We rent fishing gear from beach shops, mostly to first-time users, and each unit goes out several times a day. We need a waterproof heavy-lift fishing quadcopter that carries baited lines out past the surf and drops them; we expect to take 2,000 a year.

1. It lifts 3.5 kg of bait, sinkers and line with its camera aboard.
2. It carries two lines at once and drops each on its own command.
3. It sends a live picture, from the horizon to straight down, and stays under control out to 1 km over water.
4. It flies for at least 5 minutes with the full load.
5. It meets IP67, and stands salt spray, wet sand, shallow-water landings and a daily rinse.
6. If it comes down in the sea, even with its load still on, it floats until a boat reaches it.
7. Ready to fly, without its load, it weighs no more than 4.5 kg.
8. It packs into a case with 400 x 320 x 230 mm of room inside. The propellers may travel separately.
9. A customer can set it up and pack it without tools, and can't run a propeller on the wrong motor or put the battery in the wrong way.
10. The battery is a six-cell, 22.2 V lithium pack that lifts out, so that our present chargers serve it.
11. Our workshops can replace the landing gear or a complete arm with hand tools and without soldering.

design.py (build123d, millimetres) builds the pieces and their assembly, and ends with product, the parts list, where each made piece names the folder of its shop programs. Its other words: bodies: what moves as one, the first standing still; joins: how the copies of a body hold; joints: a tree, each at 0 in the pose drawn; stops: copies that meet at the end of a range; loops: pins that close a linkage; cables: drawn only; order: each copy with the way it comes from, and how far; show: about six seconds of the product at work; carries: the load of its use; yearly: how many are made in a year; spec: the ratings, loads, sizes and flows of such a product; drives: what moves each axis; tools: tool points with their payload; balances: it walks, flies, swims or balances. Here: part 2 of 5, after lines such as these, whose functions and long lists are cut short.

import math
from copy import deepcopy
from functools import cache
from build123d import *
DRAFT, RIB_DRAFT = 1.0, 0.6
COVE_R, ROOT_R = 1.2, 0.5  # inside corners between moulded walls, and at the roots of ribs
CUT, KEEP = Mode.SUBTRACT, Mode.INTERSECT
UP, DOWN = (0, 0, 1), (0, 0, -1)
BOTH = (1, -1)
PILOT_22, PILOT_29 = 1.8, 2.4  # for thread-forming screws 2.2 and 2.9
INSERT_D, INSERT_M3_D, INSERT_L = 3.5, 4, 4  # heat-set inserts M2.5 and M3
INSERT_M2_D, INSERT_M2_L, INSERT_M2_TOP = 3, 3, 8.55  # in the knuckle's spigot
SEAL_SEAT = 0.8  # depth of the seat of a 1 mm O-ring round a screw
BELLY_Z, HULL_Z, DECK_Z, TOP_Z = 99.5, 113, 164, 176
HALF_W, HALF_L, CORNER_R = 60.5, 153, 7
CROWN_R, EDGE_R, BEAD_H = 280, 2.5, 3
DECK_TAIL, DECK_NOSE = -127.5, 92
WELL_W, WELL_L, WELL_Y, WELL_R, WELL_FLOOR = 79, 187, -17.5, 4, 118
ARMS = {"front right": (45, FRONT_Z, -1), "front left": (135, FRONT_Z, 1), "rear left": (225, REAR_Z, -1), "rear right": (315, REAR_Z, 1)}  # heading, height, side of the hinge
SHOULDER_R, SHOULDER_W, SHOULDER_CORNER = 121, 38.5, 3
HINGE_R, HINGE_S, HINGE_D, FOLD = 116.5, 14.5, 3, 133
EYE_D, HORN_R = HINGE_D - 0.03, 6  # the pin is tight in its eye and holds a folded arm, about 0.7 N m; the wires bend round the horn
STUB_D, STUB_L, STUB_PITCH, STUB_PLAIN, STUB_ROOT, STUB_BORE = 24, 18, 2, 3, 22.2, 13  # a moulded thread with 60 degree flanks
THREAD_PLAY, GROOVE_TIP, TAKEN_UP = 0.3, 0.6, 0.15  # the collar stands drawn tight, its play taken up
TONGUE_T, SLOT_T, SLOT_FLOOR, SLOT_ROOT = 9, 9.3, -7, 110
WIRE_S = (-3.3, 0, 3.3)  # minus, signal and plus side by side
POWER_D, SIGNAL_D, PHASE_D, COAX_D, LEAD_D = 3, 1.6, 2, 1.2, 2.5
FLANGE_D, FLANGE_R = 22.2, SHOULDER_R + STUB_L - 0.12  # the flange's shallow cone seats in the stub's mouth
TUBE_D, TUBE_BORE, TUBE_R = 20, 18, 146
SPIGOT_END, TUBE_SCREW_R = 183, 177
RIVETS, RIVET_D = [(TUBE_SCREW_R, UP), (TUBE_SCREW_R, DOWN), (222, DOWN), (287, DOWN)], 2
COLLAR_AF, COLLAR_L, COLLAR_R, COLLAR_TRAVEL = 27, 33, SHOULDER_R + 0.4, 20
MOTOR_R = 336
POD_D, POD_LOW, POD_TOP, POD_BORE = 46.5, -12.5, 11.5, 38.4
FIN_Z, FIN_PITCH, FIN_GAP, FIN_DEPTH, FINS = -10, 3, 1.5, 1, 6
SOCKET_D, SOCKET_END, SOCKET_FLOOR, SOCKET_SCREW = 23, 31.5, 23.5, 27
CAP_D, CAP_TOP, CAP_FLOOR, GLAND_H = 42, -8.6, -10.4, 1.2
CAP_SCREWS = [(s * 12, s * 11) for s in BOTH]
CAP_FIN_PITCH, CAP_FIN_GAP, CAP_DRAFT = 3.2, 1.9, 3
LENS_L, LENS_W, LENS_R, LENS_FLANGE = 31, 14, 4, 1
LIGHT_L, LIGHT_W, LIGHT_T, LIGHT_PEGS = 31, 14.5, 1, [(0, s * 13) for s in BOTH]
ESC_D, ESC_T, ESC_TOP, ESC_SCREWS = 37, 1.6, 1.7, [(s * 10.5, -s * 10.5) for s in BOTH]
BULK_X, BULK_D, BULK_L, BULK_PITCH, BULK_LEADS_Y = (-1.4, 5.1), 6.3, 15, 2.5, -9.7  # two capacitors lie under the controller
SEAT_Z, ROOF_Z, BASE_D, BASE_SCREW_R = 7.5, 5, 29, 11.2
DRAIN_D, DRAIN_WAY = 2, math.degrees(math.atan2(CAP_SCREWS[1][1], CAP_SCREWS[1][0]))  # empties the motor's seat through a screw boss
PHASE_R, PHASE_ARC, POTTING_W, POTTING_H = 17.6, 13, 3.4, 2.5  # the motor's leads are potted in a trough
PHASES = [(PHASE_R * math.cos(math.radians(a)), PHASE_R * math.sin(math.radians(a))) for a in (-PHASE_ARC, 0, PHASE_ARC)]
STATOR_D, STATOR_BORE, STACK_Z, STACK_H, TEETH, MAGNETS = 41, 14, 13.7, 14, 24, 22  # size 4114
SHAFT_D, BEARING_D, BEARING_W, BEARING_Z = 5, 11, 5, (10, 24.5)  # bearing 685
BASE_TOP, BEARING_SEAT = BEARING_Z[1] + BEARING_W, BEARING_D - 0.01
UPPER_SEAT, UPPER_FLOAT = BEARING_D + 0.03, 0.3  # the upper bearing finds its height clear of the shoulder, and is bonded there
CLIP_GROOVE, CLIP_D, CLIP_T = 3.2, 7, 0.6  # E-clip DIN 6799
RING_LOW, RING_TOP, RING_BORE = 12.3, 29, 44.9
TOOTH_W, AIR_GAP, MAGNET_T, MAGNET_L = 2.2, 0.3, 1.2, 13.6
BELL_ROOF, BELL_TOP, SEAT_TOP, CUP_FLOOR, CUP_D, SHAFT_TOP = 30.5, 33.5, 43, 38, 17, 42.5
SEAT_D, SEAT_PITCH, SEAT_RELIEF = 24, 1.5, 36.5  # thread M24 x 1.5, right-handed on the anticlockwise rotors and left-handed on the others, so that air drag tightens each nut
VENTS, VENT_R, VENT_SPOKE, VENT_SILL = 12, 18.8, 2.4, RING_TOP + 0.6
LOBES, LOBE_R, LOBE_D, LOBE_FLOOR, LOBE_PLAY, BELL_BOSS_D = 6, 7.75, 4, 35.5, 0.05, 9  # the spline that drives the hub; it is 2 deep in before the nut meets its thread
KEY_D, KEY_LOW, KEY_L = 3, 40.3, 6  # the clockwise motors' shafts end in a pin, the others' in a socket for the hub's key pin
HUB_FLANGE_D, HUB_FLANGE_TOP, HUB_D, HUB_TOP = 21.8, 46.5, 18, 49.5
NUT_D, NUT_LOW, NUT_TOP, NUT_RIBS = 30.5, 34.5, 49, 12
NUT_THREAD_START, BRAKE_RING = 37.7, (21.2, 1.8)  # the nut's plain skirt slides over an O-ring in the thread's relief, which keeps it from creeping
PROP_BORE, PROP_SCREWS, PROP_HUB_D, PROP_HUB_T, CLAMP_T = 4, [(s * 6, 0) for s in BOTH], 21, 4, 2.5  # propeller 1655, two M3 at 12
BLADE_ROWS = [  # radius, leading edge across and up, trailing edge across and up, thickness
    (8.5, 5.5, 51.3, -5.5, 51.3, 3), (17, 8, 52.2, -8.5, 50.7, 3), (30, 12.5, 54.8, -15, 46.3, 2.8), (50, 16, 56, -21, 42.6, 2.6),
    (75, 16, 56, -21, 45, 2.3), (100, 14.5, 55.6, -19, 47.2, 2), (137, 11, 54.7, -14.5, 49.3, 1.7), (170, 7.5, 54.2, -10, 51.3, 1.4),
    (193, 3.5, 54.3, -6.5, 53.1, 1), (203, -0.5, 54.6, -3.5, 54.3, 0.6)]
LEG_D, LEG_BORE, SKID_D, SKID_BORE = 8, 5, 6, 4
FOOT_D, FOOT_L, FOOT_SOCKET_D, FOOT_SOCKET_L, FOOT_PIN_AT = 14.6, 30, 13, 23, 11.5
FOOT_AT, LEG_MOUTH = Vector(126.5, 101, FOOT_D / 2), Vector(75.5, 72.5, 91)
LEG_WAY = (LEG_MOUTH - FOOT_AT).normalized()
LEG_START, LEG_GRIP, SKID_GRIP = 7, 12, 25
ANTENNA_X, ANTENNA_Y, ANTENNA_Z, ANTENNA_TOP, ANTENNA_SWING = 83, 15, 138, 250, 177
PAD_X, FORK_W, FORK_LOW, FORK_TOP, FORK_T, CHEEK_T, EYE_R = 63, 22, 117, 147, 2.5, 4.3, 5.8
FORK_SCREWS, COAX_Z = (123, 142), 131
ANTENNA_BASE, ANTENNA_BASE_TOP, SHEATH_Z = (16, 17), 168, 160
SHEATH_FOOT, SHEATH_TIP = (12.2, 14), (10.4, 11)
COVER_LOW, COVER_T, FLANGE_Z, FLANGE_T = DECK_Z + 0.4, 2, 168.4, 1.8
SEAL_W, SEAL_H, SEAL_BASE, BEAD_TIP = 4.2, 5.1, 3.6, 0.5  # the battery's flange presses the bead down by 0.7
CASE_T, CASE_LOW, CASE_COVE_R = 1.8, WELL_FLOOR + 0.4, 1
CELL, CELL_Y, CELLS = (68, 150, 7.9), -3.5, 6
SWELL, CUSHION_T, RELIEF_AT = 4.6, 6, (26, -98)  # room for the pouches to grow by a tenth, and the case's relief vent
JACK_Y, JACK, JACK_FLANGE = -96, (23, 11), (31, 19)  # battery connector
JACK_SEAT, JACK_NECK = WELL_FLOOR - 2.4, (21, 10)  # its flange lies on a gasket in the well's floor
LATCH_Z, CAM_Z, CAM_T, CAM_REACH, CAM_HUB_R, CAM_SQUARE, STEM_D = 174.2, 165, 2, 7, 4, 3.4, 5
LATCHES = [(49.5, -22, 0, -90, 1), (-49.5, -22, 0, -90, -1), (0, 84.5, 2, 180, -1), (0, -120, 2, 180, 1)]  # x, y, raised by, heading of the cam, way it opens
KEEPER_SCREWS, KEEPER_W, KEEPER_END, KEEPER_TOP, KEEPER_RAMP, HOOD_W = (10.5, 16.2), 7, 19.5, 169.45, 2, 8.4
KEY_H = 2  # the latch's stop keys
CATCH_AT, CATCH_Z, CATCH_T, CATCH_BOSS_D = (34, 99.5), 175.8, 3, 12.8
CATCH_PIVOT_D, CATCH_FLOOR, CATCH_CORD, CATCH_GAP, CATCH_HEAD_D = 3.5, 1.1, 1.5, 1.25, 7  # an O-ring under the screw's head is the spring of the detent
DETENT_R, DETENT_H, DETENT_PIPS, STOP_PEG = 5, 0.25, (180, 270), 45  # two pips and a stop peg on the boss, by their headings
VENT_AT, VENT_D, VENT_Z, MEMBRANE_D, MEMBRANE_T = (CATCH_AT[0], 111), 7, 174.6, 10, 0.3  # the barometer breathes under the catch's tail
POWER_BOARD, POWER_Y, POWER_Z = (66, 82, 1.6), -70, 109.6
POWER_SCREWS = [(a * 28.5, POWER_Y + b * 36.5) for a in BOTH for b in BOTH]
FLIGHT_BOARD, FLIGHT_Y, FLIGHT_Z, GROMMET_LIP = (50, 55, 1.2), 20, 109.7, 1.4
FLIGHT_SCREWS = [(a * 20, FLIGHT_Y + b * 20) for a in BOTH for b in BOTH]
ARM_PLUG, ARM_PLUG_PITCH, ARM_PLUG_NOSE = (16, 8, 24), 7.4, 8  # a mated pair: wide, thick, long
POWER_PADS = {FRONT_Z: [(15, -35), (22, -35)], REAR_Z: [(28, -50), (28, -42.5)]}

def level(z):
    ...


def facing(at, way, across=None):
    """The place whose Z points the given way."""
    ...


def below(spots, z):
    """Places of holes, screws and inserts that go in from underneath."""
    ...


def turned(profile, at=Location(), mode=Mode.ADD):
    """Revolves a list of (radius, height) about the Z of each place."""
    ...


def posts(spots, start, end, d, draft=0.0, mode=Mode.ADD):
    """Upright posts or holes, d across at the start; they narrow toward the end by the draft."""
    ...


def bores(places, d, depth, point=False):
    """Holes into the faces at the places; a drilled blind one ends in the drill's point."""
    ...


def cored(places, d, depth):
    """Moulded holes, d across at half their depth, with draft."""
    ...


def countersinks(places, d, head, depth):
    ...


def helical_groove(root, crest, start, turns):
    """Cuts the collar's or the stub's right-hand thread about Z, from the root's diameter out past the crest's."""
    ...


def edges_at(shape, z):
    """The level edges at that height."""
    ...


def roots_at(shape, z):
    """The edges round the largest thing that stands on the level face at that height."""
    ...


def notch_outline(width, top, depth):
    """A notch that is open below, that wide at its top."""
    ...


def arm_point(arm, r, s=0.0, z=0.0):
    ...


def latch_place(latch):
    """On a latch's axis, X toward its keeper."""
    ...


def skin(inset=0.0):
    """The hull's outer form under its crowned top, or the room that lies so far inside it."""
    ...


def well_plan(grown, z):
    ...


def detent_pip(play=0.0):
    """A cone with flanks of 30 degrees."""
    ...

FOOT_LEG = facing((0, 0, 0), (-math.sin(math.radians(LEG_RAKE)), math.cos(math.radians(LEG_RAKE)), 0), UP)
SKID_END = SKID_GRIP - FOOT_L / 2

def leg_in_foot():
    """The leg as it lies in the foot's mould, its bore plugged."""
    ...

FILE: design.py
@cache
def foot_moulding():
    """X along the skid toward its end, Y toward the leg; moulded over the leg"""
    r, end = FOOT_D / 2, FOOT_L / 2
    with BuildPart() as foot:
        with BuildSketch():
            with BuildLine():
                Polyline((-end, r - 1.6), (-end, 0), (end, 0), (end, r - 1.6))
                ThreePointArc((end, r - 1.6), (0, r), (-end, r - 1.6))
            make_face()
            fillet([v for v in vertices() if v.Y > 1], 2)
        revolve(axis=Axis.X)
        turned([(0, 0), (FOOT_SOCKET_D / 2 + 0.2, 0), (FOOT_SOCKET_D / 2, FOOT_SOCKET_L - 0.8), (FOOT_SOCKET_D / 2 - 0.8, FOOT_SOCKET_L), (0, FOOT_SOCKET_L)], FOOT_LEG)
        add(leg_in_foot(), mode=CUT)
        cored([facing(FOOT_LEG.z_axis.direction * FOOT_PIN_AT + Vector(0, 0, s * r), (0, 0, s)) for s in BOTH], 2.6, r - LEG_D / 2 + 0.4)  # left by the pins that hold the leg in the mould
        turned([(0, SKID_END), (SKID_D / 2 + 0.03, SKID_END), (SKID_D / 2 + 0.25, 0.4 - end), (SKID_D / 2 + 0.65, -end), (0, -end)], Rot(0, 90, 0), CUT)
    return foot.part


def make_foot(screwed=False):
    with BuildPart() as foot:
        add(foot_moulding())
        if screwed:
            countersinks([facing((FOOT_L / 2, 0, 0), (1, 0, 0))], 3.4, 6.7, FOOT_L / 2 - SKID_END + 1)
    return foot.part


def foot_place(a, b):
    leg = Vector(a * LEG_WAY.X, 0, LEG_WAY.Z).normalized()
    along = Vector(0, b, 0)
    return facing((a * FOOT_AT.X, b * FOOT_AT.Y, FOOT_AT.Z), along.cross(leg), along)


def leg_place(a, b):
    return foot_place(a, b) * FOOT_LEG * Pos(0, 0, LEG_START)


# ---------------------------------------------------------------- Arms

ALONG_X = Rot(0, 90, 0)
TUBE_SCREW_WAYS = ((0, 1, 0), (0, -1, 0))
POD_SCREW_WAYS = (DOWN, (0, 1, 0), (0, -1, 0))
TUBE_END = MOTOR_R - SOCKET_FLOOR
CHANNEL = (10, 4.4)  # wire channel in the tongue


def tube_screw_places():
    return [facing(Vector(TUBE_SCREW_R, 0, 0) + Vector(way) * TUBE_D / 2, way) for way in TUBE_SCREW_WAYS]


def rivet_places():
    return [facing(Vector(r, 0, 0) + Vector(way) * TUBE_D / 2, way) for r, way in RIVETS]


def pod_screw_places():
    return [facing(Vector(-SOCKET_SCREW, 0, 0) + Vector(way) * -POD_LOW, way) for way in POD_SCREW_WAYS]


def wire_flare(back=SLOT_ROOT - 2):
    """The channel opens round a horn on the pin, between two cheeks: the fold draws 17 to 27 mm of wire over no edge, and the heel can't pinch it."""
    start, half, lean = FLANGE_R - 3, CHANNEL[1] / 2 + 0.07, math.tan(math.radians(RIB_DRAFT))
    with BuildPart() as flare:
        with BuildSketch():
            with BuildLine():
                horn = CenterArc((HINGE_R, HINGE_S), HORN_R, 205, 52)
                Polyline(horn @ 1, (start, CHANNEL[0] / 2 - 2), (start, 0), (back, 0), (back, (horn @ 0).Y + 0.3), horn @ 0)
            make_face()
        extrude(amount=TONGUE_T, both=True)
        with BuildSketch(Plane.XZ):
            Polygon((start, -half), (start, half), (back, half + (start - back) * lean), (back, -half - (start - back) * lean), align=None)
        extrude(amount=SHOULDER_W, both=True, mode=KEEP)
    return flare.part


@cache
def knuckle_moulding():
    """X is r, Y points to the hinge."""
    tail, edge, reach = SLOT_ROOT + 0.6, 10, HINGE_S - SLOT_FLOOR - 0.1
    open_stop = SLOT_FLOOR - (FLANGE_R - SHOULDER_R) * math.tan(math.radians(0.5)) + 0.03
    with BuildPart() as knuckle:
        with BuildSketch():
            with BuildLine():
                arc = CenterArc((HINGE_R, HINGE_S), reach, 255, 15)
                eye = CenterArc((HINGE_R, HINGE_S), 4, 0, 150)
                Polyline(arc @ 1, (FLANGE_R + 1, open_stop), (FLANGE_R + 1, edge), (HINGE_R + 4, edge), eye @ 0)
                Polyline(eye @ 1, (tail, edge + 1.5), arc @ 0)
            make_face()
        extrude(amount=TONGUE_T / 2, taper=DRAFT, both=True)
        spigot = TUBE_BORE / 2 - 0.04
        turned([(0, FLANGE_R), (FLANGE_D / 2, FLANGE_R + 0.25), (FLANGE_D / 2, TUBE_R), (spigot, TUBE_R), (spigot - 0.33, SPIGOT_END - 0.6), (spigot - 0.9, SPIGOT_END), (0, SPIGOT_END)], ALONG_X)
        turned([(0, FLANGE_R + 2.5), (5.6, FLANGE_R + 2.5), (6, SPIGOT_END), (0, SPIGOT_END)], ALONG_X, CUT)
        with BuildSketch(Plane.YZ.offset(FLANGE_R + 2.5)):
            RectangleRounded(*CHANNEL, 1.8)
        extrude(amount=SLOT_ROOT - FLANGE_R - 2.5, taper=-RIB_DRAFT, mode=CUT)
        add(wire_flare(), mode=CUT)
        countersinks([facing((HINGE_R, HINGE_S, s * TONGUE_T / 2), (0, 0, s)) for s in BOTH], HINGE_D - 0.3, HINGE_D + 0.7, TONGUE_T / 2 + 0.1)
    return knuckle.part


def make_knuckle():
    with BuildPart() as knuckle:
        add(knuckle_moulding())
        bores([Pos(HINGE_R, HINGE_S, TONGUE_T / 2)], EYE_D, TONGUE_T + 1)
        bores(tube_screw_places(), INSERT_M2_D, 5)
        bores(rivet_places()[:2], RIVET_D, 5)
    return knuckle.part


def make_arm_tube():
    with BuildPart() as tube:
        turned([(TUBE_BORE / 2, TUBE_R), (TUBE_D / 2, TUBE_R), (TUBE_D / 2, TUBE_END), (TUBE_BORE / 2, TUBE_END)], ALONG_X)
        bores(tube_screw_places(), 2.4, 2)
        bores(rivet_places(), RIVET_D, 2)
        bores([Pos(MOTOR_R, 0, 0) * place for place in pod_screw_places()], 2.2, 4.5)
    return tube.part


COLLAR_BORE, COLLAR_THREAD_D = STUB_ROOT + THREAD_PLAY, STUB_D + THREAD_PLAY
COLLAR_THREAD, COLLAR_RELIEF = (5, 17.5), 4
COLLAR_GROOVE_START = SHOULDER_R + STUB_PLAIN + STUB_PITCH / 2 + TAKEN_UP - COLLAR_R


@cache
def collar_moulding():
    """Screws over stub and knuckle, and draws the knuckle's flange home. Z runs outward."""
    shoulder, mouth = TUBE_R - COLLAR_R, COLLAR_THREAD_D / 2 + 0.1
    with BuildPart() as collar:
        with BuildSketch():
            RegularPolygon(COLLAR_AF / 2 + 0.2, 8, major_radius=False, rotation=22.5)
        extrude(amount=COLLAR_L, taper=RIB_DRAFT)
        turned([(0, 0), (COLLAR_AF / 2, 0), (COLLAR_AF / 2 + 1.4, 1.4), (COLLAR_AF / 2 + 1.4, shoulder - 1), (TUBE_D / 2 + 1.6, COLLAR_L), (0, COLLAR_L)], mode=KEEP)
        turned([(0, 0), (mouth + 0.1, 0), (mouth, COLLAR_THREAD[0] - 1), (COLLAR_BORE / 2 - 0.2, COLLAR_THREAD[0] + 0.2), (COLLAR_BORE / 2 - 0.4, shoulder),
                (TUBE_D / 2 + 0.15, shoulder), (TUBE_D / 2 + 0.25, COLLAR_L), (0, COLLAR_L)], mode=CUT)
    return collar.part


def make_collar():
    with BuildPart() as collar:
        add(collar_moulding())
        posts([(0, 0)], 0, TUBE_R - COLLAR_R, COLLAR_BORE, mode=CUT)
        posts([(0, 0)], COLLAR_THREAD[1], COLLAR_THREAD[1] + COLLAR_RELIEF, COLLAR_THREAD_D + 0.1, mode=CUT)
        helical_groove(COLLAR_THREAD_D, COLLAR_BORE, COLLAR_GROOVE_START - STUB_PITCH, 9)  # cut on the lathe, so it needs the relief
    return collar.part


def make_push_rivet():
    with BuildPart() as rivet:
        turned([(0, -4), (0.6, -4), (RIVET_D / 2, -3.2), (RIVET_D / 2, 0), (2.6, 0), (2.4, 0.5), (0.9, 0.5), (0.9, 0.2), (0, 0.2)])
    return rivet.part


BASE_SCREWS = [(BASE_SCREW_R, 0), (0, BASE_SCREW_R), (-BASE_SCREW_R, 0), (0, -BASE_SCREW_R)]
GLAND_Z = CAP_TOP + GLAND_H


POD_PLUG_D, POD_PLUG_L, POD_PLUG_FLANGE = 12.6, 4.8, (19.4, 1)
POD_SOCKET = [(0, 17.5), (5.8, 17.5), (6, SOCKET_FLOOR - POD_PLUG_FLANGE[1]), (POD_PLUG_FLANGE[0] / 2 - 0.1, SOCKET_FLOOR - POD_PLUG_FLANGE[1]), (POD_PLUG_FLANGE[0] / 2, SOCKET_FLOOR),
              (TUBE_D / 2 + 0.03, SOCKET_FLOOR), (TUBE_D / 2 + 0.25, SOCKET_END)]


def cap_bosses(width):
    """They run out to the pod's wall."""
    with BuildSketch() as bosses:
        for x, y in CAP_SCREWS:
            with Locations(Location((x, y, 0), (0, 0, math.degrees(math.atan2(y, x)))) * Pos(3, 0)):
                SlotCenterToCenter(6, width)
    return bosses.sketch


def trough():
    with BuildSketch(level(POD_TOP)) as outline:
        SlotArc(Edge.make_circle(PHASE_R, start_angle=-PHASE_ARC, end_angle=PHASE_ARC), POTTING_W)
    return outline.sketch


@cache
def pod_casting():
    """On the motor's axis; the tube comes from -X."""
    r, lean = POD_D / 2, math.tan(math.radians(1.5))
    outside = [(0, POD_LOW), (r, POD_LOW)]
    for k in range(FINS):
        z = FIN_Z + k * FIN_PITCH
        outside += [(r, z - FIN_GAP / 2 - 0.1), (r - FIN_DEPTH, z - FIN_GAP / 2 + 0.1), (r - FIN_DEPTH, z + FIN_GAP / 2 - 0.1), (r, z + FIN_GAP / 2 + 0.1)]
    with BuildPart() as room:
        turned([(0, POD_LOW), (CAP_D / 2 + 0.2, POD_LOW), (CAP_D / 2 + 0.05, GLAND_Z), (POD_BORE / 2 + 0.2, GLAND_Z), (POD_BORE / 2 - 0.25, POD_TOP - 2),
                (BASE_D / 2 + 1.9, POD_TOP - 2), (BASE_D / 2 + 1.7, ROOF_Z), (0, ROOF_Z)])
        extrude(Pos(0, 0, GLAND_Z) * cap_bosses(5.6), POD_TOP - GLAND_Z, taper=-1.5, mode=CUT)
        posts(ESC_SCREWS, ESC_TOP, POD_TOP, 5, -1.5, CUT)
        with Locations((PHASE_R, 0, POD_TOP - POTTING_H - 1.5)):  # floor of the trough
            Box(8, 15, 5, align=(Align.CENTER, Align.CENTER, Align.MIN), mode=CUT)
    with BuildPart() as pod:
        turned(outside + [(r, POD_TOP - 0.4), (r - 0.4, POD_TOP), (0, POD_TOP)])
        turned([(0, 15), (SOCKET_D / 2 - 0.1, 15), (SOCKET_D / 2 - 0.1, SOCKET_END - 0.4), (SOCKET_D / 2 - 0.5, SOCKET_END), (0, SOCKET_END)], Rot(0, -90, 0))
        turned([(0, -2.5), (2.6, -2.5), (2.4, 0), (0, 0)], pod_screw_places()[1:])  # pads for the tube's screws
        with BuildSketch(level(POD_LOW)):
            Polygon((-SOCKET_SCREW - 3, -2.5), (-20, -5), (-20, 5), (-SOCKET_SCREW - 3, 2.5), align=None)
        extrude(amount=3.5, taper=-1.5)
        add(room.part, mode=CUT)
        turned([(0, SEAT_Z), (BASE_D / 2 + 0.05, SEAT_Z), (BASE_D / 2 + 0.05 + 4 * lean, POD_TOP), (0, POD_TOP)], mode=CUT)
        posts(BASE_SCREWS, ROOF_Z, ROOF_Z + SEAL_SEAT, 5.5, 2, CUT)  # seats of the O-rings under the heads of the motor's screws
        extrude(trough(), -POTTING_H, mode=CUT)
        with BuildSketch(level(SEAT_Z)):  # gutter from under the bearing to the drain
            with Locations(Rot(0, 0, DRAIN_WAY) * Pos(BASE_D / 4 - 0.1, 0)):
                SlotOverall(BASE_D / 2, DRAIN_D + 0.4)
        extrude(amount=-0.8, mode=CUT)
        turned(POD_SOCKET + [(0, SOCKET_END)], Rot(0, -90, 0), CUT)
    return pod.part


def pod_holes():
    """Place, diameter, depth, and whether it is tapped."""
    drain = Rot(0, 0, DRAIN_WAY) * facing((POD_D / 2, 0, SEAT_Z + 0.2), (1, 0, 0))
    return ([(Pos(x, y, SEAT_Z), 3.4, 4, False) for x, y in BASE_SCREWS] + [(Pos(x, y, POD_TOP - POTTING_H), PHASE_D + 0.2, 2.2, False) for x, y in PHASES]
            + [(facing((x, y, GLAND_Z), DOWN), 2, 7, True) for x, y in CAP_SCREWS] + [(facing((x, y, ESC_TOP), DOWN), 2, 3.1, True) for x, y in ESC_SCREWS]
            + [(place, 2, 4, True) for place in pod_screw_places()] + [(drain, DRAIN_D, (POD_D - BASE_D) / 2 + 1.5, False)])


def make_pod():
    with BuildPart() as pod:
        add(pod_casting())
        for place, d, depth, tapped in pod_holes():
            bores([place], d, depth, point=tapped)
    return pod.part


def make_potting():
    with BuildPart() as potting:
        extrude(trough(), -POTTING_H)
        posts(PHASES, POD_TOP, POD_TOP - POTTING_H, PHASE_D, mode=CUT)
    return potting.part


def wire_height(s):
    """Where an arm's wire lies on its pad under the speed controller."""
    return ESC_TOP - ESC_T - (POWER_D if s else SIGNAL_D) / 2


def make_pod_wire_seal():
    """Shuts the pod against the flooded tube, whose end traps its flange; X is up, Z points to the hull."""
    flange, thick = POD_PLUG_FLANGE
    with BuildPart() as seal:
        turned([(0, 0.1), (flange / 2, 0.1), (flange / 2, -thick), (POD_PLUG_D / 2, -thick), (POD_PLUG_D / 2, -POD_PLUG_L), (0, -POD_PLUG_L)])
        for s, d in zip(WIRE_S, (POWER_D, SIGNAL_D, POWER_D)):
            posts([(wire_height(s), s)], 1, -POD_PLUG_L, d, mode=CUT)
    return seal.part


@cache
def pod_cap_casting():
    with BuildPart() as cap:
        turned([(0, POD_LOW), (CAP_D / 2 - 0.2, POD_LOW), (CAP_D / 2, CAP_TOP - 0.3), (CAP_D / 2 - 0.3, CAP_TOP), (POD_BORE / 2 - 0.2, CAP_TOP), (POD_BORE / 2 - 0.3, GLAND_Z - 0.1),
                (POD_BORE / 2 - 1.3, GLAND_Z - 0.1), (POD_BORE / 2 - 1.4, CAP_TOP), (0, CAP_TOP)])
        with BuildSketch(level(CAP_TOP)):  # stops that set the seals' squeeze
            with Locations(*CAP_SCREWS):
                Circle(3.1)
            Circle(POD_BORE / 2 - 0.3, mode=KEEP)
        extrude(amount=GLAND_H, taper=CAP_DRAFT)
        posts(CAP_SCREWS, GLAND_Z, GLAND_Z - SEAL_SEAT, 4.3, 2, CUT)
        with BuildSketch(level(POD_LOW)):  # between the fins
            with GridLocations(1, CAP_FIN_PITCH, 1, 9):
                Rectangle(CAP_D, CAP_FIN_GAP)
            Circle(CAP_D / 2 - 1.5, mode=KEEP)
            RectangleRounded(LENS_W + 2.6, LENS_L + 8, 2, mode=CUT)
            for x, y in CAP_SCREWS:
                with Locations((x, y + math.copysign(1.8, y))):
                    Rectangle(20, 3 * CAP_FIN_PITCH + 0.4, mode=CUT)
            with Locations(*[(0, s * (LENS_L / 2 + 2.3)) for s in BOTH]):
                SlotOverall(13, CAP_FIN_GAP)
        extrude(amount=CAP_FLOOR - POD_LOW, taper=CAP_DRAFT, mode=CUT)
        posts([(s * 8.7, s * k * CAP_FIN_PITCH) for s in BOTH for k in (3, 4)], POD_LOW, POD_LOW + 0.8, 1.5, 5, CUT)  # the stubs of two grooves beside each screw
        with BuildSketch(level(CAP_TOP)):
            RectangleRounded(LENS_W + 0.1, LENS_L + 0.1, LENS_R)
        extrude(amount=POD_LOW - CAP_TOP, taper=-2, mode=CUT)
    return cap.part

def cap_screw_places():
    return [facing((x, y, POD_LOW), DOWN) for x, y in CAP_SCREWS]


def make_pod_cap():
    with BuildPart() as cap:
        add(pod_cap_casting())
        countersinks(cap_screw_places(), 2.4, 4.5, 6)
    return cap.part


def make_lens():
    with BuildPart() as lens:
        with BuildSketch(level(CAP_TOP)):
            RectangleRounded(LENS_W + 2, LENS_L + 2, LENS_R + 1)
        extrude(amount=LENS_FLANGE)
        with BuildSketch(level(CAP_TOP)):
            RectangleRounded(LENS_W, LENS_L, LENS_R)
        extrude(amount=POD_LOW - CAP_TOP, taper=DRAFT)
        with BuildSketch(level(CAP_TOP + LENS_FLANGE)):  # room for the lamps
            RectangleRounded(LENS_W - 3, LENS_L - 7.4, 2)
        extrude(amount=-3.4, taper=DRAFT, mode=CUT)
        posts(LIGHT_PEGS, CAP_TOP + LENS_FLANGE, CAP_TOP + LENS_FLANGE + LIGHT_T + 0.4, 1.9)
    return lens.part


def light_outline():
    with BuildSketch() as outline:
        RectangleRounded(LIGHT_W, LIGHT_L, LENS_R)
        with Locations(*LIGHT_PEGS):
            Circle(1, mode=CUT)
    return outline.sketch


def make_light_board():
    with BuildPart() as board:
        extrude(light_outline(), LIGHT_T)
    return board.part


def esc_outline():
    with BuildSketch() as outline:
        Circle(ESC_D / 2)
        add(cap_bosses(7), mode=CUT)
        with Locations(*ESC_SCREWS):
            Circle(1.1, mode=CUT)
    return outline.sketch


def make_speed_controller():
    with BuildPart() as board:
        extrude(esc_outline(), ESC_T)
    return board.part


def make_bulk_capacitor():
    """Lies under the board, whose underside is at 0, with its leads bent up onto their pads."""
    with BuildPart() as capacitor:
        with Locations((0, 0, -BULK_D / 2)):
            Cylinder(BULK_D / 2, BULK_L, rotation=(90, 0, 0))
        for s in BOTH:
            with BuildLine(Plane.YZ.offset(s * BULK_PITCH / 2)) as lead:
                FilletPolyline((0, -BULK_D / 2), (BULK_LEADS_Y, -BULK_D / 2), (BULK_LEADS_Y, 0), radius=1)
            with BuildSketch(Plane(origin=lead.line @ 0, z_dir=lead.line % 0)):
                Circle(0.3)
            sweep(path=lead.line)
    return capacitor.part


def make_thermal_pad(length, width, thick):
    with BuildPart() as pad:
        Box(length, width, thick, align=(Align.CENTER, Align.CENTER, Align.MIN))
    return pad.part


# ---------------------------------------------------------------- Motor and propeller

BASE_COLLAR_D, BASE_BORE, BASE_FLANGE_TOP = 17, 9.6, POD_TOP
SHAFT_LOW, SHAFT_TAP, CLIP_GROOVE_TOP = BEARING_Z[0] + 0.2, 7.5, CUP_FLOOR + CLIP_T + 0.05


BASE_TUBE = STATOR_BORE / 2 - 0.02
BASE_OUTSIDE = [(BASE_TUBE - 0.4, BASE_TOP), (BASE_TUBE, BASE_TOP - 0.4), (BASE_TUBE, STACK_Z), (BASE_COLLAR_D / 2, STACK_Z), (BASE_COLLAR_D / 2, BASE_FLANGE_TOP), (BASE_D / 2, BASE_FLANGE_TOP)]
BASE_UPPER_SEAT = [(UPPER_SEAT / 2 + 0.3, BASE_TOP), (UPPER_SEAT / 2, BASE_TOP - 0.3), (UPPER_SEAT / 2, BEARING_Z[1] - UPPER_FLOAT), (BASE_BORE / 2, BEARING_Z[1] - UPPER_FLOAT)]
BASE_LOWER_SEAT = [(BASE_BORE / 2, BEARING_Z[0] + BEARING_W), (BEARING_SEAT / 2, BEARING_Z[0] + BEARING_W), (BEARING_SEAT / 2, SEAT_Z + 0.3), (BEARING_SEAT / 2 + 0.3, SEAT_Z)]


def make_motor_base():
    with BuildPart() as base:
        turned(BASE_OUTSIDE + [(BASE_D / 2, SEAT_Z)] + (BASE_UPPER_SEAT + BASE_LOWER_SEAT)[::-1])
        posts(BASE_SCREWS, SEAT_Z, BASE_FLANGE_TOP, 3, mode=CUT)
    return base.part


def make_stator():
    """The laminated stack with its 24 teeth."""
    with BuildPart() as stator:
        with BuildSketch(level(STACK_Z)):
            Circle(STATOR_D / 2)
            Circle(STATOR_D / 2 - 1, mode=CUT)
            with PolarLocations(STATOR_D / 2, TEETH, start_angle=180 / TEETH):
                Rectangle(4, 1.4, mode=CUT)
            with PolarLocations(15.5, TEETH):
                Rectangle(9, TOOTH_W)
            Circle(11.6)
            Circle(STATOR_BORE / 2, mode=CUT)
        extrude(amount=STACK_H)
    return stator.part


def make_windings():
    """One coil on each tooth, and the ring of links between them."""
    with BuildPart() as coil:
        with BuildSketch(Plane.YZ.offset(12)):
            with Locations((0, STACK_Z + STACK_H / 2)):
                RectangleRounded(3, STACK_H + 3, 1.4)
        with BuildSketch(Plane.YZ.offset(19.2)):
            with Locations((0, STACK_Z + STACK_H / 2)):
                RectangleRounded(4.6, STACK_H + 3.4, 2.2)
        loft()
        with Locations((15.5, 0, STACK_Z + STACK_H / 2)):
            Box(9, TOOTH_W, STACK_H, mode=CUT)
    with BuildPart() as windings:
        with PolarLocations(0, TEETH):
            add(coil.part)
        turned([(11.8, STACK_Z + STACK_H + 0.3), (13.2, STACK_Z + STACK_H + 0.3), (13.2, STACK_Z + STACK_H + 1.1), (11.8, STACK_Z + STACK_H + 1.1)])
    return windings.part


def make_magnet_ring():
    """A steel sleeve with 22 magnets bonded in; above them it is counterbored for the bell's spigot."""
    back, step = STATOR_D / 2 + AIR_GAP + MAGNET_T, STACK_Z + MAGNET_L
    with BuildPart() as ring:
        turned([(back, RING_LOW), (POD_D / 2, RING_LOW), (POD_D / 2, RING_TOP), (RING_BORE / 2, RING_TOP), (RING_BORE / 2, step), (back, step)])
        with BuildSketch(level(STACK_Z)):
            Circle(back + 0.1)
            Circle(STATOR_D / 2 + AIR_GAP, mode=CUT)
            with PolarLocations(STATOR_D / 2 + 1, MAGNETS):
                Rectangle(4, 1, mode=CUT)
        extrude(amount=MAGNET_L)
    return ring.part


def shaft_top(spin):
    r = SHAFT_D / 2
    if spin > 0:
        return [(r - 0.3, SHAFT_TOP), (r, SHAFT_TOP - 0.3)]
    return [(KEY_D / 2 - 0.4, SHAFT_TOP), (KEY_D / 2, SHAFT_TOP - 0.4), (KEY_D / 2, KEY_LOW - 0.3), (r - 0.3, KEY_LOW - 0.3), (r, KEY_LOW - 0.6)]


KEY_SOCKET_D, KEY_SOCKET_L = KEY_D + 0.2, SHAFT_TOP - KEY_LOW + 0.2


def make_motor_shaft(spin=1):
    r = SHAFT_D / 2
    with BuildPart() as shaft:
        turned([(0, SHAFT_LOW), (r - 0.3, SHAFT_LOW), (r, SHAFT_LOW + 0.3), *shaft_top(spin)[::-1], (0, SHAFT_TOP)])
        bores([facing((0, 0, SHAFT_LOW), DOWN)], 3, SHAFT_TAP, point=True)
        add(make_ring(CLIP_GROOVE, SHAFT_D + 1, CUP_FLOOR, CLIP_GROOVE_TOP), mode=CUT)  # for the clip, through which the bell lifts
        if spin > 0:
            bores([Pos(0, 0, SHAFT_TOP)], KEY_SOCKET_D, KEY_SOCKET_L, point=True)
    return shaft.part


BELL_BORE, BELL_SPIGOT_D, BELL_SPIGOT_Z, BELL_NECK_D, BELL_NECK_Z = SHAFT_D - 0.02, RING_BORE - 0.04, 27.5, SEAT_D - 2.2, 34
BELL_OUTSIDE = [(SEAT_D / 2 - 1, SEAT_TOP), (SEAT_D / 2, SEAT_TOP - 1), (SEAT_D / 2, BELL_NECK_Z), (15.5, BELL_NECK_Z), (16, BELL_TOP), (19.3, BELL_TOP), (POD_D / 2, VENT_SILL), (POD_D / 2, RING_TOP)]
BELL_CUP = [(LOBE_R + LOBE_D / 2 + 0.2, SEAT_TOP), (CUP_D / 2, SEAT_TOP - 0.8), (CUP_D / 2, CUP_FLOOR)]
BELL_UNDERSIDE = [(21.6, BELL_SPIGOT_Z), (21.6, BELL_ROOF - 1.3), (20.3, BELL_ROOF)]


def vent():
    """A window between two spokes, open toward the rim."""
    with BuildSketch() as window:
        Circle(POD_D / 2 + 1.5)
        Circle(VENT_R, mode=CUT)
        for s in BOTH:
            with Locations(Rot(0, 0, s * 180 / VENTS) * Pos(0, -s * VENT_SPOKE / 2)):
                Rectangle(2 * POD_D, POD_D, align=(Align.CENTER, Align.MAX if s > 0 else Align.MIN), mode=KEEP)
        fillet(vertices(), 1.6)
    return window.sketch


def lobes(play=0.0):
    with BuildSketch() as spline:
        Circle(CUP_D / 2 - play)
        with PolarLocations(LOBE_R, LOBES):
            Circle(LOBE_D / 2 - play)
        fillet([v for v in vertices() if Vector(v).length < CUP_D / 2 + 0.01 and abs(v.Y) > 0.01], 1.6 + play)
    return spline.sketch


def make_bell():
    """Both hands; they differ only in the thread."""
    with BuildPart() as bell:
        turned(BELL_OUTSIDE + [(BELL_SPIGOT_D / 2, RING_TOP), (BELL_SPIGOT_D / 2, BELL_SPIGOT_Z)] + BELL_UNDERSIDE + [(BELL_BORE / 2, BELL_ROOF), (BELL_BORE / 2, CUP_FLOOR)] + BELL_CUP[::-1])
        turned([(BELL_NECK_D / 2, BELL_NECK_Z), (SEAT_D, BELL_NECK_Z), (SEAT_D, SEAT_RELIEF), (BELL_NECK_D / 2, SEAT_RELIEF)], mode=CUT)  # relief of the thread
        with BuildSketch(level(VENT_SILL)):
            with PolarLocations(0, VENTS):
                add(vent())
        extrude(amount=BELL_NECK_Z - VENT_SILL, mode=CUT)
        with BuildSketch(level(LOBE_FLOOR)):
            add(lobes())
            Circle(BELL_BOSS_D / 2, mode=CUT)
        extrude(amount=SEAT_TOP - LOBE_FLOOR, mode=CUT)
    return bell.part


HUB_LOW, HUB_NOSE_D, HUB_TAP = LOBE_FLOOR + 0.3, 2 * LOBE_R + LOBE_D + 0.5, 7
HUB_UPPER = [(PROP_BORE / 2 - 0.33, HUB_TOP + 3), (PROP_BORE / 2 - 0.03, HUB_TOP + 2.7), (PROP_BORE / 2 - 0.03, HUB_TOP), (HUB_D / 2, HUB_TOP), (HUB_D / 2, HUB_FLANGE_TOP), (HUB_FLANGE_D / 2, HUB_FLANGE_TOP)]
HUB_LOWER = [(CUP_D / 2 - 0.5, HUB_LOW), (HUB_NOSE_D / 2, HUB_LOW + 0.8), (HUB_NOSE_D / 2, SEAT_TOP), (HUB_FLANGE_D / 2, SEAT_TOP)]
HUB_RECESS, HUB_SHAFT_ROOM = (BELL_BOSS_D + 1, CLIP_GROOVE_TOP + 0.8), (SHAFT_D + 0.5, SHAFT_TOP + 0.3)  # across, and up to
KEY_SEAT, KEY_SEAT_TOP = KEY_D - 0.02, KEY_LOW + KEY_L + 0.8


def make_propeller_hub():
    """Its spline centres it in the bell's cup and drives it."""
    with BuildPart() as hub:
        turned([(0, HUB_TOP + 3)] + HUB_UPPER + HUB_LOWER[::-1] + [(0, HUB_LOW)])
        with BuildSketch(level(HUB_LOW)):
            Circle(HUB_FLANGE_D)
            add(lobes(LOBE_PLAY), mode=CUT)
        extrude(amount=SEAT_TOP - HUB_LOW, mode=CUT)
        for d, top in (HUB_RECESS, HUB_SHAFT_ROOM):
            posts([(0, 0)], HUB_LOW, top, d, mode=CUT)
        bores(below([(0, 0)], HUB_LOW), KEY_SEAT, KEY_SEAT_TOP - HUB_LOW, point=True)
        bores([Pos(x, y, HUB_TOP) for x, y in PROP_SCREWS], 3, HUB_TAP, point=True)
    return hub.part


NUT_BORE, NUT_SKIRT, NUT_THREAD_END = SEAT_D - SEAT_PITCH, SEAT_D + 0.7, SEAT_TOP + 0.8


@cache
def nut_moulding():
    with BuildPart() as nut:
        turned([(NUT_SKIRT / 2 + 0.4, NUT_LOW), (NUT_D / 2, NUT_LOW), (NUT_D / 2 - 0.5, NUT_TOP - 1.2), (NUT_D / 2 - 1.7, NUT_TOP), (HUB_D / 2 + 0.2, NUT_TOP), (HUB_D / 2 + 0.2, HUB_FLANGE_TOP),
                (NUT_BORE / 2 - 0.3, HUB_FLANGE_TOP), (NUT_BORE / 2 - 0.15, NUT_THREAD_START + 0.6), (NUT_SKIRT / 2 - 0.05, NUT_THREAD_START), (NUT_SKIRT / 2, NUT_LOW + 0.5)])
        with BuildSketch(level(NUT_LOW + 1.5)):  # finger flutes
            with PolarLocations(NUT_D / 2 + 1.9, NUT_RIBS):
                Circle(3)
        extrude(amount=NUT_TOP - NUT_LOW, taper=-DRAFT, mode=CUT)
    return nut.part


def make_propeller_nut():
    """Both hands; they differ only in the thread."""
    with BuildPart() as nut:
        add(nut_moulding())
        posts([(0, 0)], NUT_LOW, HUB_FLANGE_TOP, NUT_BORE, mode=CUT)
        posts([(0, 0)], NUT_LOW, NUT_THREAD_END, SEAT_D, mode=CUT)
    return nut.part


def blade_section(r, lead, lead_z, trail, trail_z, thick):
    nose, tail = Vector(r, lead, lead_z), Vector(r, trail, trail_z)
    chord = tail - nose
    lift = Vector(1, 0, 0).cross(-chord).normalized()
    camber = 0.035 * chord.length * min(1, (r - BLADE_ROWS[0][0]) / 30)
    side = lambda way: [nose + chord * t + lift * (4 * camber * t * (1 - t) + way * thick * f) for t, f in ((0, 0), (0.08, 0.34), (0.3, 0.5), (0.65, 0.36), (1, 0))]
    return Wire([Edge.make_spline(side(1), parameters=range(5)), Edge.make_spline(side(-1)[::-1], parameters=range(5))])


def make_propeller(spin=1):
    """Size 1655; spin 1 turns anticlockwise seen from above."""
    with BuildPart() as propeller:
        posts([(0, 0)], HUB_TOP, HUB_TOP + PROP_HUB_T, PROP_HUB_D)
        blade = Solid.make_loft([blade_section(*row) for row in BLADE_ROWS])
        with PolarLocations(0, 2):
            add(blade)
        posts([(0, 0)], HUB_TOP + PROP_HUB_T, HUB_TOP + 10, PROP_HUB_D + 1, mode=CUT)
        posts([(0, 0)], HUB_TOP, HUB_TOP + PROP_HUB_T, PROP_BORE, mode=CUT)
        posts(PROP_SCREWS, HUB_TOP, HUB_TOP + PROP_HUB_T, 3.2, mode=CUT)
        if spin < 0:
            mirror(about=Plane.XZ, mode=Mode.REPLACE)
    return propeller.part


def make_propeller_clamp():
    with BuildPart() as clamp:
        posts([(0, 0)], 0, CLAMP_T, PROP_HUB_D + 0.5)
        countersinks([Pos(x, y, CLAMP_T) for x, y in PROP_SCREWS], 3.4, 6.7, CLAMP_T + 1)
    return clamp.part


# ---------------------------------------------------------------- Antennas

EYE_W = FORK_W - 2 * CHEEK_T - 0.14
FORK_FACE = FORK_W / 2 - 0.3  # at the pivot
ANTENNA_FLOOR = ANTENNA_Z + 10
COAX_EXIT = (-4.9, 0)


@cache
def fork_moulding():
    """On the pivot; X outward, Y along the pivot."""
    back, low, top = PAD_X - ANTENNA_X, FORK_LOW - ANTENNA_Z, FORK_TOP - ANTENNA_Z
    lean = math.tan(math.radians(RIB_DRAFT))
    with BuildPart() as fork:
        with BuildSketch(Plane.YZ.offset(back - 1)):
            with Locations((0, (low + top) / 2)):
                Rectangle(FORK_W, top - low)
            fillet(vertices().group_by(Axis.Y)[0], 7)
            fillet(vertices().group_by(Axis.Y)[-1], 1.5)
        extrude(amount=FORK_T + 1, taper=RIB_DRAFT)
        with BuildSketch(Plane.XZ):
            with BuildLine():
                arc = CenterArc((0, 0), EYE_R + 0.7, -80, 166)
                Polyline(arc @ 1, (back + 1, top - 1.5), (back + 1, -12), arc @ 0)
            make_face()
        profile = extrude(amount=FORK_W, both=True, mode=Mode.PRIVATE)
        with BuildSketch(level(low)):  # the cheeks thin toward their tips
            for s in BOTH:
                inner, outer = FORK_W / 2 - CHEEK_T, FORK_W / 2 - 0.1
                Polygon(*[(x, s * y) for x, y in ((back, inner + back * lean), (8, inner + 8 * lean), (8, outer - (8 - back) * lean), (back, outer))][::s], align=None)
        add(extrude(amount=top - low, dir=UP, mode=Mode.PRIVATE) & profile)
        with Locations(Pos(back, 0, HULL_Z - ANTENNA_Z) * Rot(0, -RIB_DRAFT, 0)):  # lies on the pad's drafted face
            Box(10, 40, 200, align=(Align.MAX, Align.CENTER, Align.CENTER), mode=CUT)
        bores([facing((back + FORK_T, 0, z - ANTENNA_Z), (1, 0, 0)) for z in FORK_SCREWS], 3.1, 4)
        bores([facing((back + FORK_T, 0, COAX_Z - ANTENNA_Z), (1, 0, 0))], 2.4, 4)
    return fork.part


def make_antenna_fork():
    with BuildPart() as fork:
        add(fork_moulding())
        countersinks([facing((0, -FORK_FACE, 0), (0, -1, 0))], 2.7, 5.6, CHEEK_T + 1)
        bores([facing((0, FORK_W / 2, 0), (0, 1, 0))], INSERT_D, CHEEK_T + 1)
    return fork.part


def sheath_plan(z, grown=0.0):
    share = (z - SHEATH_Z) / (ANTENNA_TOP - SHEATH_Z)
    w, length = (a + (b - a) * share + 2 * grown for a, b in zip(SHEATH_FOOT, SHEATH_TIP))
    with BuildSketch(level(z - ANTENNA_Z)) as outline:
        RectangleRounded(w, length, 4.5 + grown)
    return outline.sketch


def make_antenna_knuckle():
    top, floor = ANTENNA_BASE_TOP - ANTENNA_Z, ANTENNA_FLOOR - ANTENNA_Z
    with BuildPart() as knuckle:
        with BuildSketch(Plane.XZ):
            with Locations((0, floor - 2)):
                Rectangle(ANTENNA_BASE[0] + 0.6, top - floor + 2, align=(Align.CENTER, Align.MIN))
        base = extrude(amount=ANTENNA_BASE[1] / 2, both=True, taper=DRAFT)
        fillet([e for e in base.edges() if abs(e.center().Y) > 8 and abs(e.center().X) > 7], 3.5)
        turned([(0, -EYE_W / 2), (EYE_R - 0.12, -EYE_W / 2), (EYE_R, 0), (EYE_R - 0.12, EYE_W / 2), (0, EYE_W / 2)], Rot(90, 0, 0))
        with BuildSketch(Plane.XZ):
            with Locations((0.5, 0)):
                Rectangle(7, floor - 1, align=(Align.CENTER, Align.MIN))
        extrude(amount=EYE_W / 2, both=True, taper=DRAFT)
        loft([sheath_plan(SHEATH_Z, 0.03), sheath_plan(ANTENNA_BASE_TOP + 0.1, 0.3)], mode=CUT)  # socket of the sheath
        extrude(sheath_plan(SHEATH_Z, -0.4), ANTENNA_FLOOR - SHEATH_Z, taper=RIB_DRAFT, mode=CUT)
        posts([COAX_EXIT], floor + 0.5, floor - 2.5, 1.6, mode=CUT)
        cored([facing((0, s * EYE_W / 2, 0), (0, s, 0)) for s in BOTH], 2.7, EYE_W / 2)
        cored([facing((0.5, s * EYE_W / 2, EYE_R - 0.3), (0, s, 0)) for s in BOTH], 2.6, EYE_W / 2 - 1)  # cored out
    return knuckle.part


def make_antenna_sheath():
    top = ANTENNA_TOP - ANTENNA_Z
    with BuildPart() as sheath:
        loft([sheath_plan(SHEATH_Z), sheath_plan(ANTENNA_TOP)])
        with BuildSketch(Plane.XZ):  # the chisel tip
            Polygon((-10, 0), (10, 0), (10, top - 10.3), (0.7, top), (-0.7, top), (-10, top - 10.3), align=None)
        extrude(amount=10, both=True, mode=KEEP)
        loft([sheath_plan(SHEATH_Z, -1.5), sheath_plan(ANTENNA_TOP - 5, -1.6)], mode=CUT)
    return sheath.part


def make_dipole():
    """A sleeve dipole on a strip of board, bonded in the sheath."""
    with BuildPart() as dipole:
        loft([sheath_plan(z, -1.62) for z in (SHEATH_Z + 4, SHEATH_Z + 70)])
        Box(1, 20, 400, mode=KEEP)
    return dipole.part


def antenna_place(side):
    return Location((side * ANTENNA_X, ANTENNA_Y, ANTENNA_Z), (0, 0, 0 if side > 0 else 180))


# ---------------------------------------------------------------- Battery

CASE_FLANGE, LID_GROOVE = SEAL_W - 0.2, 0.5
CASE_FLOOR = CASE_LOW + CASE_T
JACK_H = 9  # how far the socket stands into the plug
EAR_LOW, EAR_L, END_NOTCH = 169.6, 24, 14
EAR_EDGE = 58.2  # the ears' feet end in an upright land, which takes the gate
BMS_Y = CELL_Y - CELL[1] / 2 - 4


def lid_rib(z, play=0.0):
    """The cover's rib, and the groove of the case in which it is bonded with methacrylate."""
    return well_plan(1.4 + play, z) - well_plan(-0.6 - play, z)


def make_battery_case():
    top = FLANGE_Z + FLANGE_T
    with BuildPart() as case:
        extrude(well_plan(-0.4, top), CASE_LOW - top, taper=RIB_DRAFT)
        fillet(edges_at(case, CASE_LOW), CASE_COVE_R + CASE_T)
        extrude(well_plan(CASE_FLANGE, FLANGE_Z), FLANGE_T)
        fillet(roots_at(case, FLANGE_Z), CASE_COVE_R)
        with BuildPart(mode=CUT) as room:
            extrude(well_plan(-0.4 - CASE_T, top), CASE_FLOOR - top, taper=RIB_DRAFT)
            fillet(edges_at(room, CASE_FLOOR), CASE_COVE_R)
            with BuildSketch(level(CASE_FLOOR)):  # ribs that locate the cells, and a slot for the protection board
                with Locations(*[(s * (CELL[0] / 2 + 2.3), CELL_Y + y) for s in BOTH for y in (-50, 0, 50)]):
                    Rectangle(4, 1.6)
                with Locations(*[(s * (CELL[0] / 2 - 2), BMS_Y + y) for s in BOTH for y in (2.4, -2.4)]):
                    Rectangle(12, 1.8)
            extrude(amount=18, taper=0.5, mode=CUT)
        extrude(lid_rib(top, 0.15), -LID_GROOVE, mode=CUT)
        with BuildSketch(level(CASE_LOW)):
            with Locations((0, JACK_Y)):
                RectangleRounded(JACK[0] + 3.7, JACK[1] + 3.7, 3.55)
        extrude(amount=CASE_T, mode=CUT)
        posts([RELIEF_AT], CASE_LOW, CASE_FLOOR, VENT_D, mode=CUT)  # its membrane passes gas, and bursts if a cell vents
    return case.part


def cover_plan(inset):
    with BuildSketch(level(COVER_LOW)) as outline:
        with Locations((0, (DECK_TAIL + DECK_NOSE) / 2)):
            Rectangle(2 * HALF_W, DECK_NOSE - DECK_TAIL - 0.6 - 2 * inset)
    return outline.sketch


def cam_notches(start=4, low=COVER_LOW - 1):
    """The notches in the cover's skirt that the cams swing through: beside the side latches, and from that far beyond the end ones."""
    sides = [(facing((x, y, 0), (x, 0, 0), (0, math.copysign(1, x), 0)), EAR_L, EAR_LOW) for x, y, *_ in LATCHES[:2]]
    ends = [(facing((x, y + math.copysign(start, y), 0), (0, y, 0), (-math.copysign(1, y), 0, 0)), END_NOTCH, EAR_LOW + 0.2) for x, y, *_ in LATCHES[2:]]
    return [place * Solid.extrude(Face(Wire.make_polygon(notch_outline(width, top, top - low))), (0, 0, 30)) for place, width, top in sides + ends]


def make_battery_cover():
    with BuildPart() as room:
        add(skin(COVER_T))
        extrude(cover_plan(COVER_T), 20, taper=RIB_DRAFT, mode=KEEP)
        fillet(room.edges().filter_by(lambda edge: edge.center().Z > COVER_LOW + 1), CASE_COVE_R)
        extrude(lid_rib(FLANGE_Z + FLANGE_T - LID_GROOVE), 8, mode=CUT)
        fillet(room.edges(Select.NEW).filter_by(lambda edge: edge.bounding_box().min.Z > FLANGE_Z + FLANGE_T), ROOT_R)
        with BuildSketch(level(CASE_FLOOR + CELLS * CELL[2] + SWELL)):
            with GridLocations(1, 46, 1, 3):
                with Locations((0, WELL_Y)):
                    Rectangle(WELL_W, 1.2)
        extrude(amount=8, taper=-RIB_DRAFT, mode=CUT)
    with BuildPart() as cover:
        add(skin())
        extrude(cover_plan(0), 20, taper=RIB_DRAFT, mode=KEEP)
        add(room.part, mode=CUT)
        add(cam_notches(), mode=CUT)
        for x, y, *_ in LATCHES[:2]:  # ears, over the side notches
            with BuildSketch(level(EAR_LOW)):
                with Locations((math.copysign(51.5, x), y)):
                    RectangleRounded(14, EAR_L, 3)
            extrude(amount=LATCH_Z - EAR_LOW, taper=12)
        Box(2 * EAR_EDGE, 2 * HALF_L, 3 * TOP_Z, mode=KEEP)
        for latch in LATCHES:
            place = latch_place(latch)
            turned([(0, CAM_Z + CAM_T + 0.2), (3.9, CAM_Z + CAM_T + 0.2), (4.05, LATCH_Z - KEY_H - 1.6), (4.8, LATCH_Z - KEY_H - 1.6), (4.7, LATCH_Z), (0, LATCH_Z)], place)
            turned([(0, CAM_Z), (STEM_D / 2 + 0.15, CAM_Z), (STEM_D / 2 + 0.25, LATCH_Z), (0, LATCH_Z)], place, CUT)
            with BuildSketch(Plane(place * Pos(0, 0, LATCH_Z))):  # the quarter turn of the latch's keys
                with Locations(*[Rot(0, 0, 45 * latch[4] + turn) * Pos(-0.8, -0.8) for turn in (-45, 135)]):
                    Rectangle(6, 6, align=Align.MIN)
                Circle(3.9, mode=KEEP)
            extrude(amount=-KEY_H - 0.2, mode=CUT)
        with BuildSketch(level(TOP_Z + 1)):  # recess for the label
            with Locations((0, WELL_Y + 45)):
                RectangleRounded(78, 84, 4)
        recess = extrude(amount=-8, taper=DRAFT, mode=Mode.PRIVATE)
        add(recess - Pos(0, 0, TOP_Z - CROWN_R) * Rot(90, 0, 0) * Solid.make_cylinder(CROWN_R - 0.4, 400, level(-200)), mode=CUT)
    return cover.part


def make_latch():
    """A quarter-turn knob; X toward its keeper."""
    half = [(12, 0), (12, 1.7), (9.5, 2.2), (9, 2.8), (8, 2.3), (6.5, 2.5), (6, 3.2), (5, 2.7), (3.5, 3), (0.6, 4.7)]
    with BuildPart() as latch:
        with BuildSketch(level(LATCH_Z)):
            RectangleRounded(24, 9.5, 1.5)
        extrude(amount=5, taper=2)
        with BuildSketch(Plane.XZ):
            Polygon(*[(x, LATCH_Z + z) for x, z in half + [(-x, z) for x, z in half[::-1]]], align=None)
        extrude(amount=6, both=True, mode=KEEP)
        posts([(0, 0)], LATCH_Z, CAM_Z + CAM_T, STEM_D + 0.1, RIB_DRAFT)
        with BuildSketch(level(LATCH_Z)):  # two keys
            Rectangle(7.2, 1.56)
        extrude(amount=-KEY_H)
        with BuildSketch(level(CAM_Z + CAM_T)):
            Rectangle(CAM_SQUARE, CAM_SQUARE)
        extrude(amount=0.1 - CAM_T)
        posts([(0, 0)], CAM_Z, LATCH_Z, PILOT_22, mode=CUT)
    return latch.part


def cam_outline():
    with BuildSketch() as outline:
        Circle(CAM_HUB_R)
        with Locations((CAM_REACH / 2, 0)):
            RectangleRounded(CAM_REACH, 5, 1.8)
        Rectangle(CAM_SQUARE + 0.15, CAM_SQUARE + 0.15, mode=CUT)
    return outline.sketch


def make_latch_cam():
    with BuildPart() as cam:
        extrude(cam_outline(), CAM_T)
    return cam.part


def make_keeper():
    """The latch's cam turns under its hood, whose ramps draw the battery onto the seal."""
    start, hood, top, half = CAM_REACH + 0.5, CAM_Z + CAM_T, KEEPER_TOP, HOOD_W / 2
    with BuildPart() as keeper:
        with BuildSketch(level(DECK_Z)):
            with Locations((start, 0)):
                Rectangle(KEEPER_END - start, KEEPER_W, align=(Align.MIN, Align.CENTER))
        extrude(amount=top - DECK_Z, taper=DRAFT)
        with BuildSketch(Plane.YZ.offset(4.4)):
            Polygon((-0.6, hood), (0.6, hood), (half, hood + KEEPER_RAMP), (half, top), (-half, top), (-half, hood + KEEPER_RAMP), align=None)
        extrude(amount=start - 4.4 + 0.3)
        with Locations((KEEPER_SCREWS[0], 0, top - 1.05)):  # the tail passes under the cover's crown
            Box(KEEPER_END, KEEPER_W, 2, align=(Align.MIN, Align.CENTER, Align.MIN), mode=CUT)
        spots = [(u, 0) for u in KEEPER_SCREWS]
        posts(spots, top, DECK_Z + 2, 4.5, DRAFT, CUT)
        posts(spots, DECK_Z, top, 2.4, mode=CUT)
    return keeper.part


def make_battery_catch():
    """A turn button that swings over the front edge of the cover, and clicks in at both ends of its quarter turn."""
    with BuildPart() as catch:
        with BuildSketch():
            with Locations((0, 2.5)):
                RectangleRounded(13.6, 30, 2)
        extrude(amount=CATCH_T, taper=5)
        with BuildSketch(level(CATCH_T)):  # thumb grooves
            with Locations(*[(0, y) for y in (-10, -7.5, 9.5, 12, 14.5)]):
                SlotOverall(9.5, 1.2)
        extrude(amount=-0.5, mode=CUT)
        posts([(0, 0)], CATCH_T, CATCH_FLOOR, CATCH_HEAD_D + 0.4, DRAFT, CUT)  # for the screw's head and the O-ring
        posts([(0, 0)], CATCH_FLOOR, 0, CATCH_PIVOT_D + 0.25, DRAFT, CUT)
        turned(detent_pip(0.03), [Rot(0, 0, a) * Pos(DETENT_R, 0) for a in sorted({a - turn for a in DETENT_PIPS for turn in (0, 90)})], CUT)
        with BuildSketch():  # the stop peg runs in this groove
            SlotArc(Edge.make_circle(DETENT_R, start_angle=STOP_PEG - 90, end_angle=STOP_PEG), 1.56)
        extrude(amount=1.1, mode=CUT)
    return catch.part


def make_cell():
    with BuildPart() as cell:
        Box(*CELL, align=(Align.CENTER, Align.CENTER, Align.MIN))
        fillet(cell.edges().filter_by(Axis.Y), 2)
    return cell.part


def make_protection_board():
    with BuildPart() as board:
        Box(70, 2.9, 47, align=(Align.CENTER, Align.CENTER, Align.MIN))
        with Locations((0, -2.5, 24)):
            Box(44, 3, 24)
    return board.part


JACK_PINS, JACK_PIN_D, JACK_HOLE, JACK_TAP = [(s * 5.5, 0) for s in BOTH], 6, 4.3, 6.5


def jack_key(grown, z):
    """The connector's outline; one end is bevelled, so that it mates one way only."""
    with BuildSketch(level(z)) as outline:
        Rectangle(JACK[0] + 2 * grown, JACK[1] + 2 * grown)
        chamfer(vertices().group_by(Axis.X)[0], 3 + 0.6 * grown)
    return outline.sketch


def make_battery_plug():
    """The live half of the connector: two floating sockets lie deep in an insulating block."""
    with BuildPart() as plug:
        with BuildSketch(level(CASE_LOW)):
            RectangleRounded(JACK[0] + 3.6, JACK[1] + 3.6, 3.5)
        extrude(amount=JACK_H + 3)
        with BuildSketch(level(CASE_FLOOR)):
            RectangleRounded(JACK[0] + 7, JACK[1] + 7, 4)
        extrude(amount=1.5)
        extrude(jack_key(0.4, CASE_LOW) - jack_key(-1.5, CASE_LOW), JACK_H, dir=UP, mode=CUT)
        posts(JACK_PINS, CASE_LOW + JACK_H, CASE_LOW + JACK_H + 6, JACK_PIN_D)
        posts(JACK_PINS, CASE_LOW, CASE_LOW + JACK_H, JACK_PIN_D + 0.02, mode=CUT)
    return plug.part


def make_battery_socket():
    """Two pins in a shroud. Its flange lies in the well's floor, and two terminal screws draw it down toward the power board."""
    low, top = POWER_Z + POWER_BOARD[2], CASE_LOW + JACK_H - 0.4
    with BuildPart() as socket:
        with BuildSketch(level(low)):
            RectangleRounded(*JACK_NECK, 2)
        extrude(amount=WELL_FLOOR - low)
        with BuildSketch(level(JACK_SEAT + SEAL_SEAT)):
            RectangleRounded(*JACK_FLANGE, 3)
        extrude(amount=WELL_FLOOR - JACK_SEAT - SEAL_SEAT)
        extrude(jack_key(0, WELL_FLOOR) - jack_key(-1.1, WELL_FLOOR), top - WELL_FLOOR, dir=UP)
        turned([(0, WELL_FLOOR), (JACK_PIN_D / 2, WELL_FLOOR), (JACK_PIN_D / 2, top - 2), (JACK_PIN_D / 2 - 1, top - 1), (0, top - 1)], [Pos(x, y) for x, y in JACK_PINS])
        posts(JACK_PINS, low, low + JACK_TAP, 4, mode=CUT)
    return socket.part


def socket_gasket_outline():
    with BuildSketch() as outline:
        RectangleRounded(*JACK_FLANGE, 3)
        RectangleRounded(JACK_NECK[0] + 3, JACK_NECK[1] + 3, 3, mode=CUT)
    return outline.sketch


def make_socket_gasket():
    with BuildPart() as gasket:
        extrude(socket_gasket_outline(), 1)
    return gasket.part


# ---------------------------------------------------------------- Boards and modules in the hull

def board_outline(size, holes, d):
    with BuildSketch() as outline:
        RectangleRounded(size[0], size[1], 3)
        with Locations(*holes):
            Circle(d / 2, mode=CUT)
    return outline.sketch


POWER_HOLES = [(x, y - POWER_Y) for x, y in POWER_SCREWS]
FLIGHT_HOLES = [(x, y - FLIGHT_Y) for x, y in FLIGHT_SCREWS]

def power_pad(arm, s):
    """Where an arm's wire is soldered; s is its side in the arm."""
    x, y = POWER_PADS[ARMS[arm][1]][s > 0]
    return math.copysign(x, arm_point(arm, 1).X), y


def make_power_board():
    with BuildPart() as board:
        extrude(board_outline(POWER_BOARD, POWER_HOLES, 2.4), POWER_BOARD[2])
        posts([(x, JACK_Y - POWER_Y) for x, _ in JACK_PINS], 0, POWER_BOARD[2], JACK_HOLE, mode=CUT)
    return board.part


def make_flight_board():
    with BuildPart() as board:
        extrude(board_outline(FLIGHT_BOARD, FLIGHT_HOLES, 4), FLIGHT_BOARD[2])
    return board.part


def make_board_damper():
    t = FLIGHT_BOARD[2]
    with BuildPart() as damper:
        turned([(1.15, -GROMMET_LIP), (2.4, -GROMMET_LIP), (2.8, 0), (2, 0), (2, t), (2.8, t), (2.4, t + GROMMET_LIP), (1.15, t + GROMMET_LIP)])
    return damper.part


def arm_plug_key(play, z):
    with BuildSketch(level(z)) as outline:
        Rectangle(ARM_PLUG[0] - 2 + 2 * play, ARM_PLUG[1] - 2 + 2 * play)
        chamfer(vertices().group_by(Axis.X)[0], 2)
    return outline.sketch


ARM_PINS = [(s * ARM_PLUG_PITCH / 2, 0) for s in BOTH]
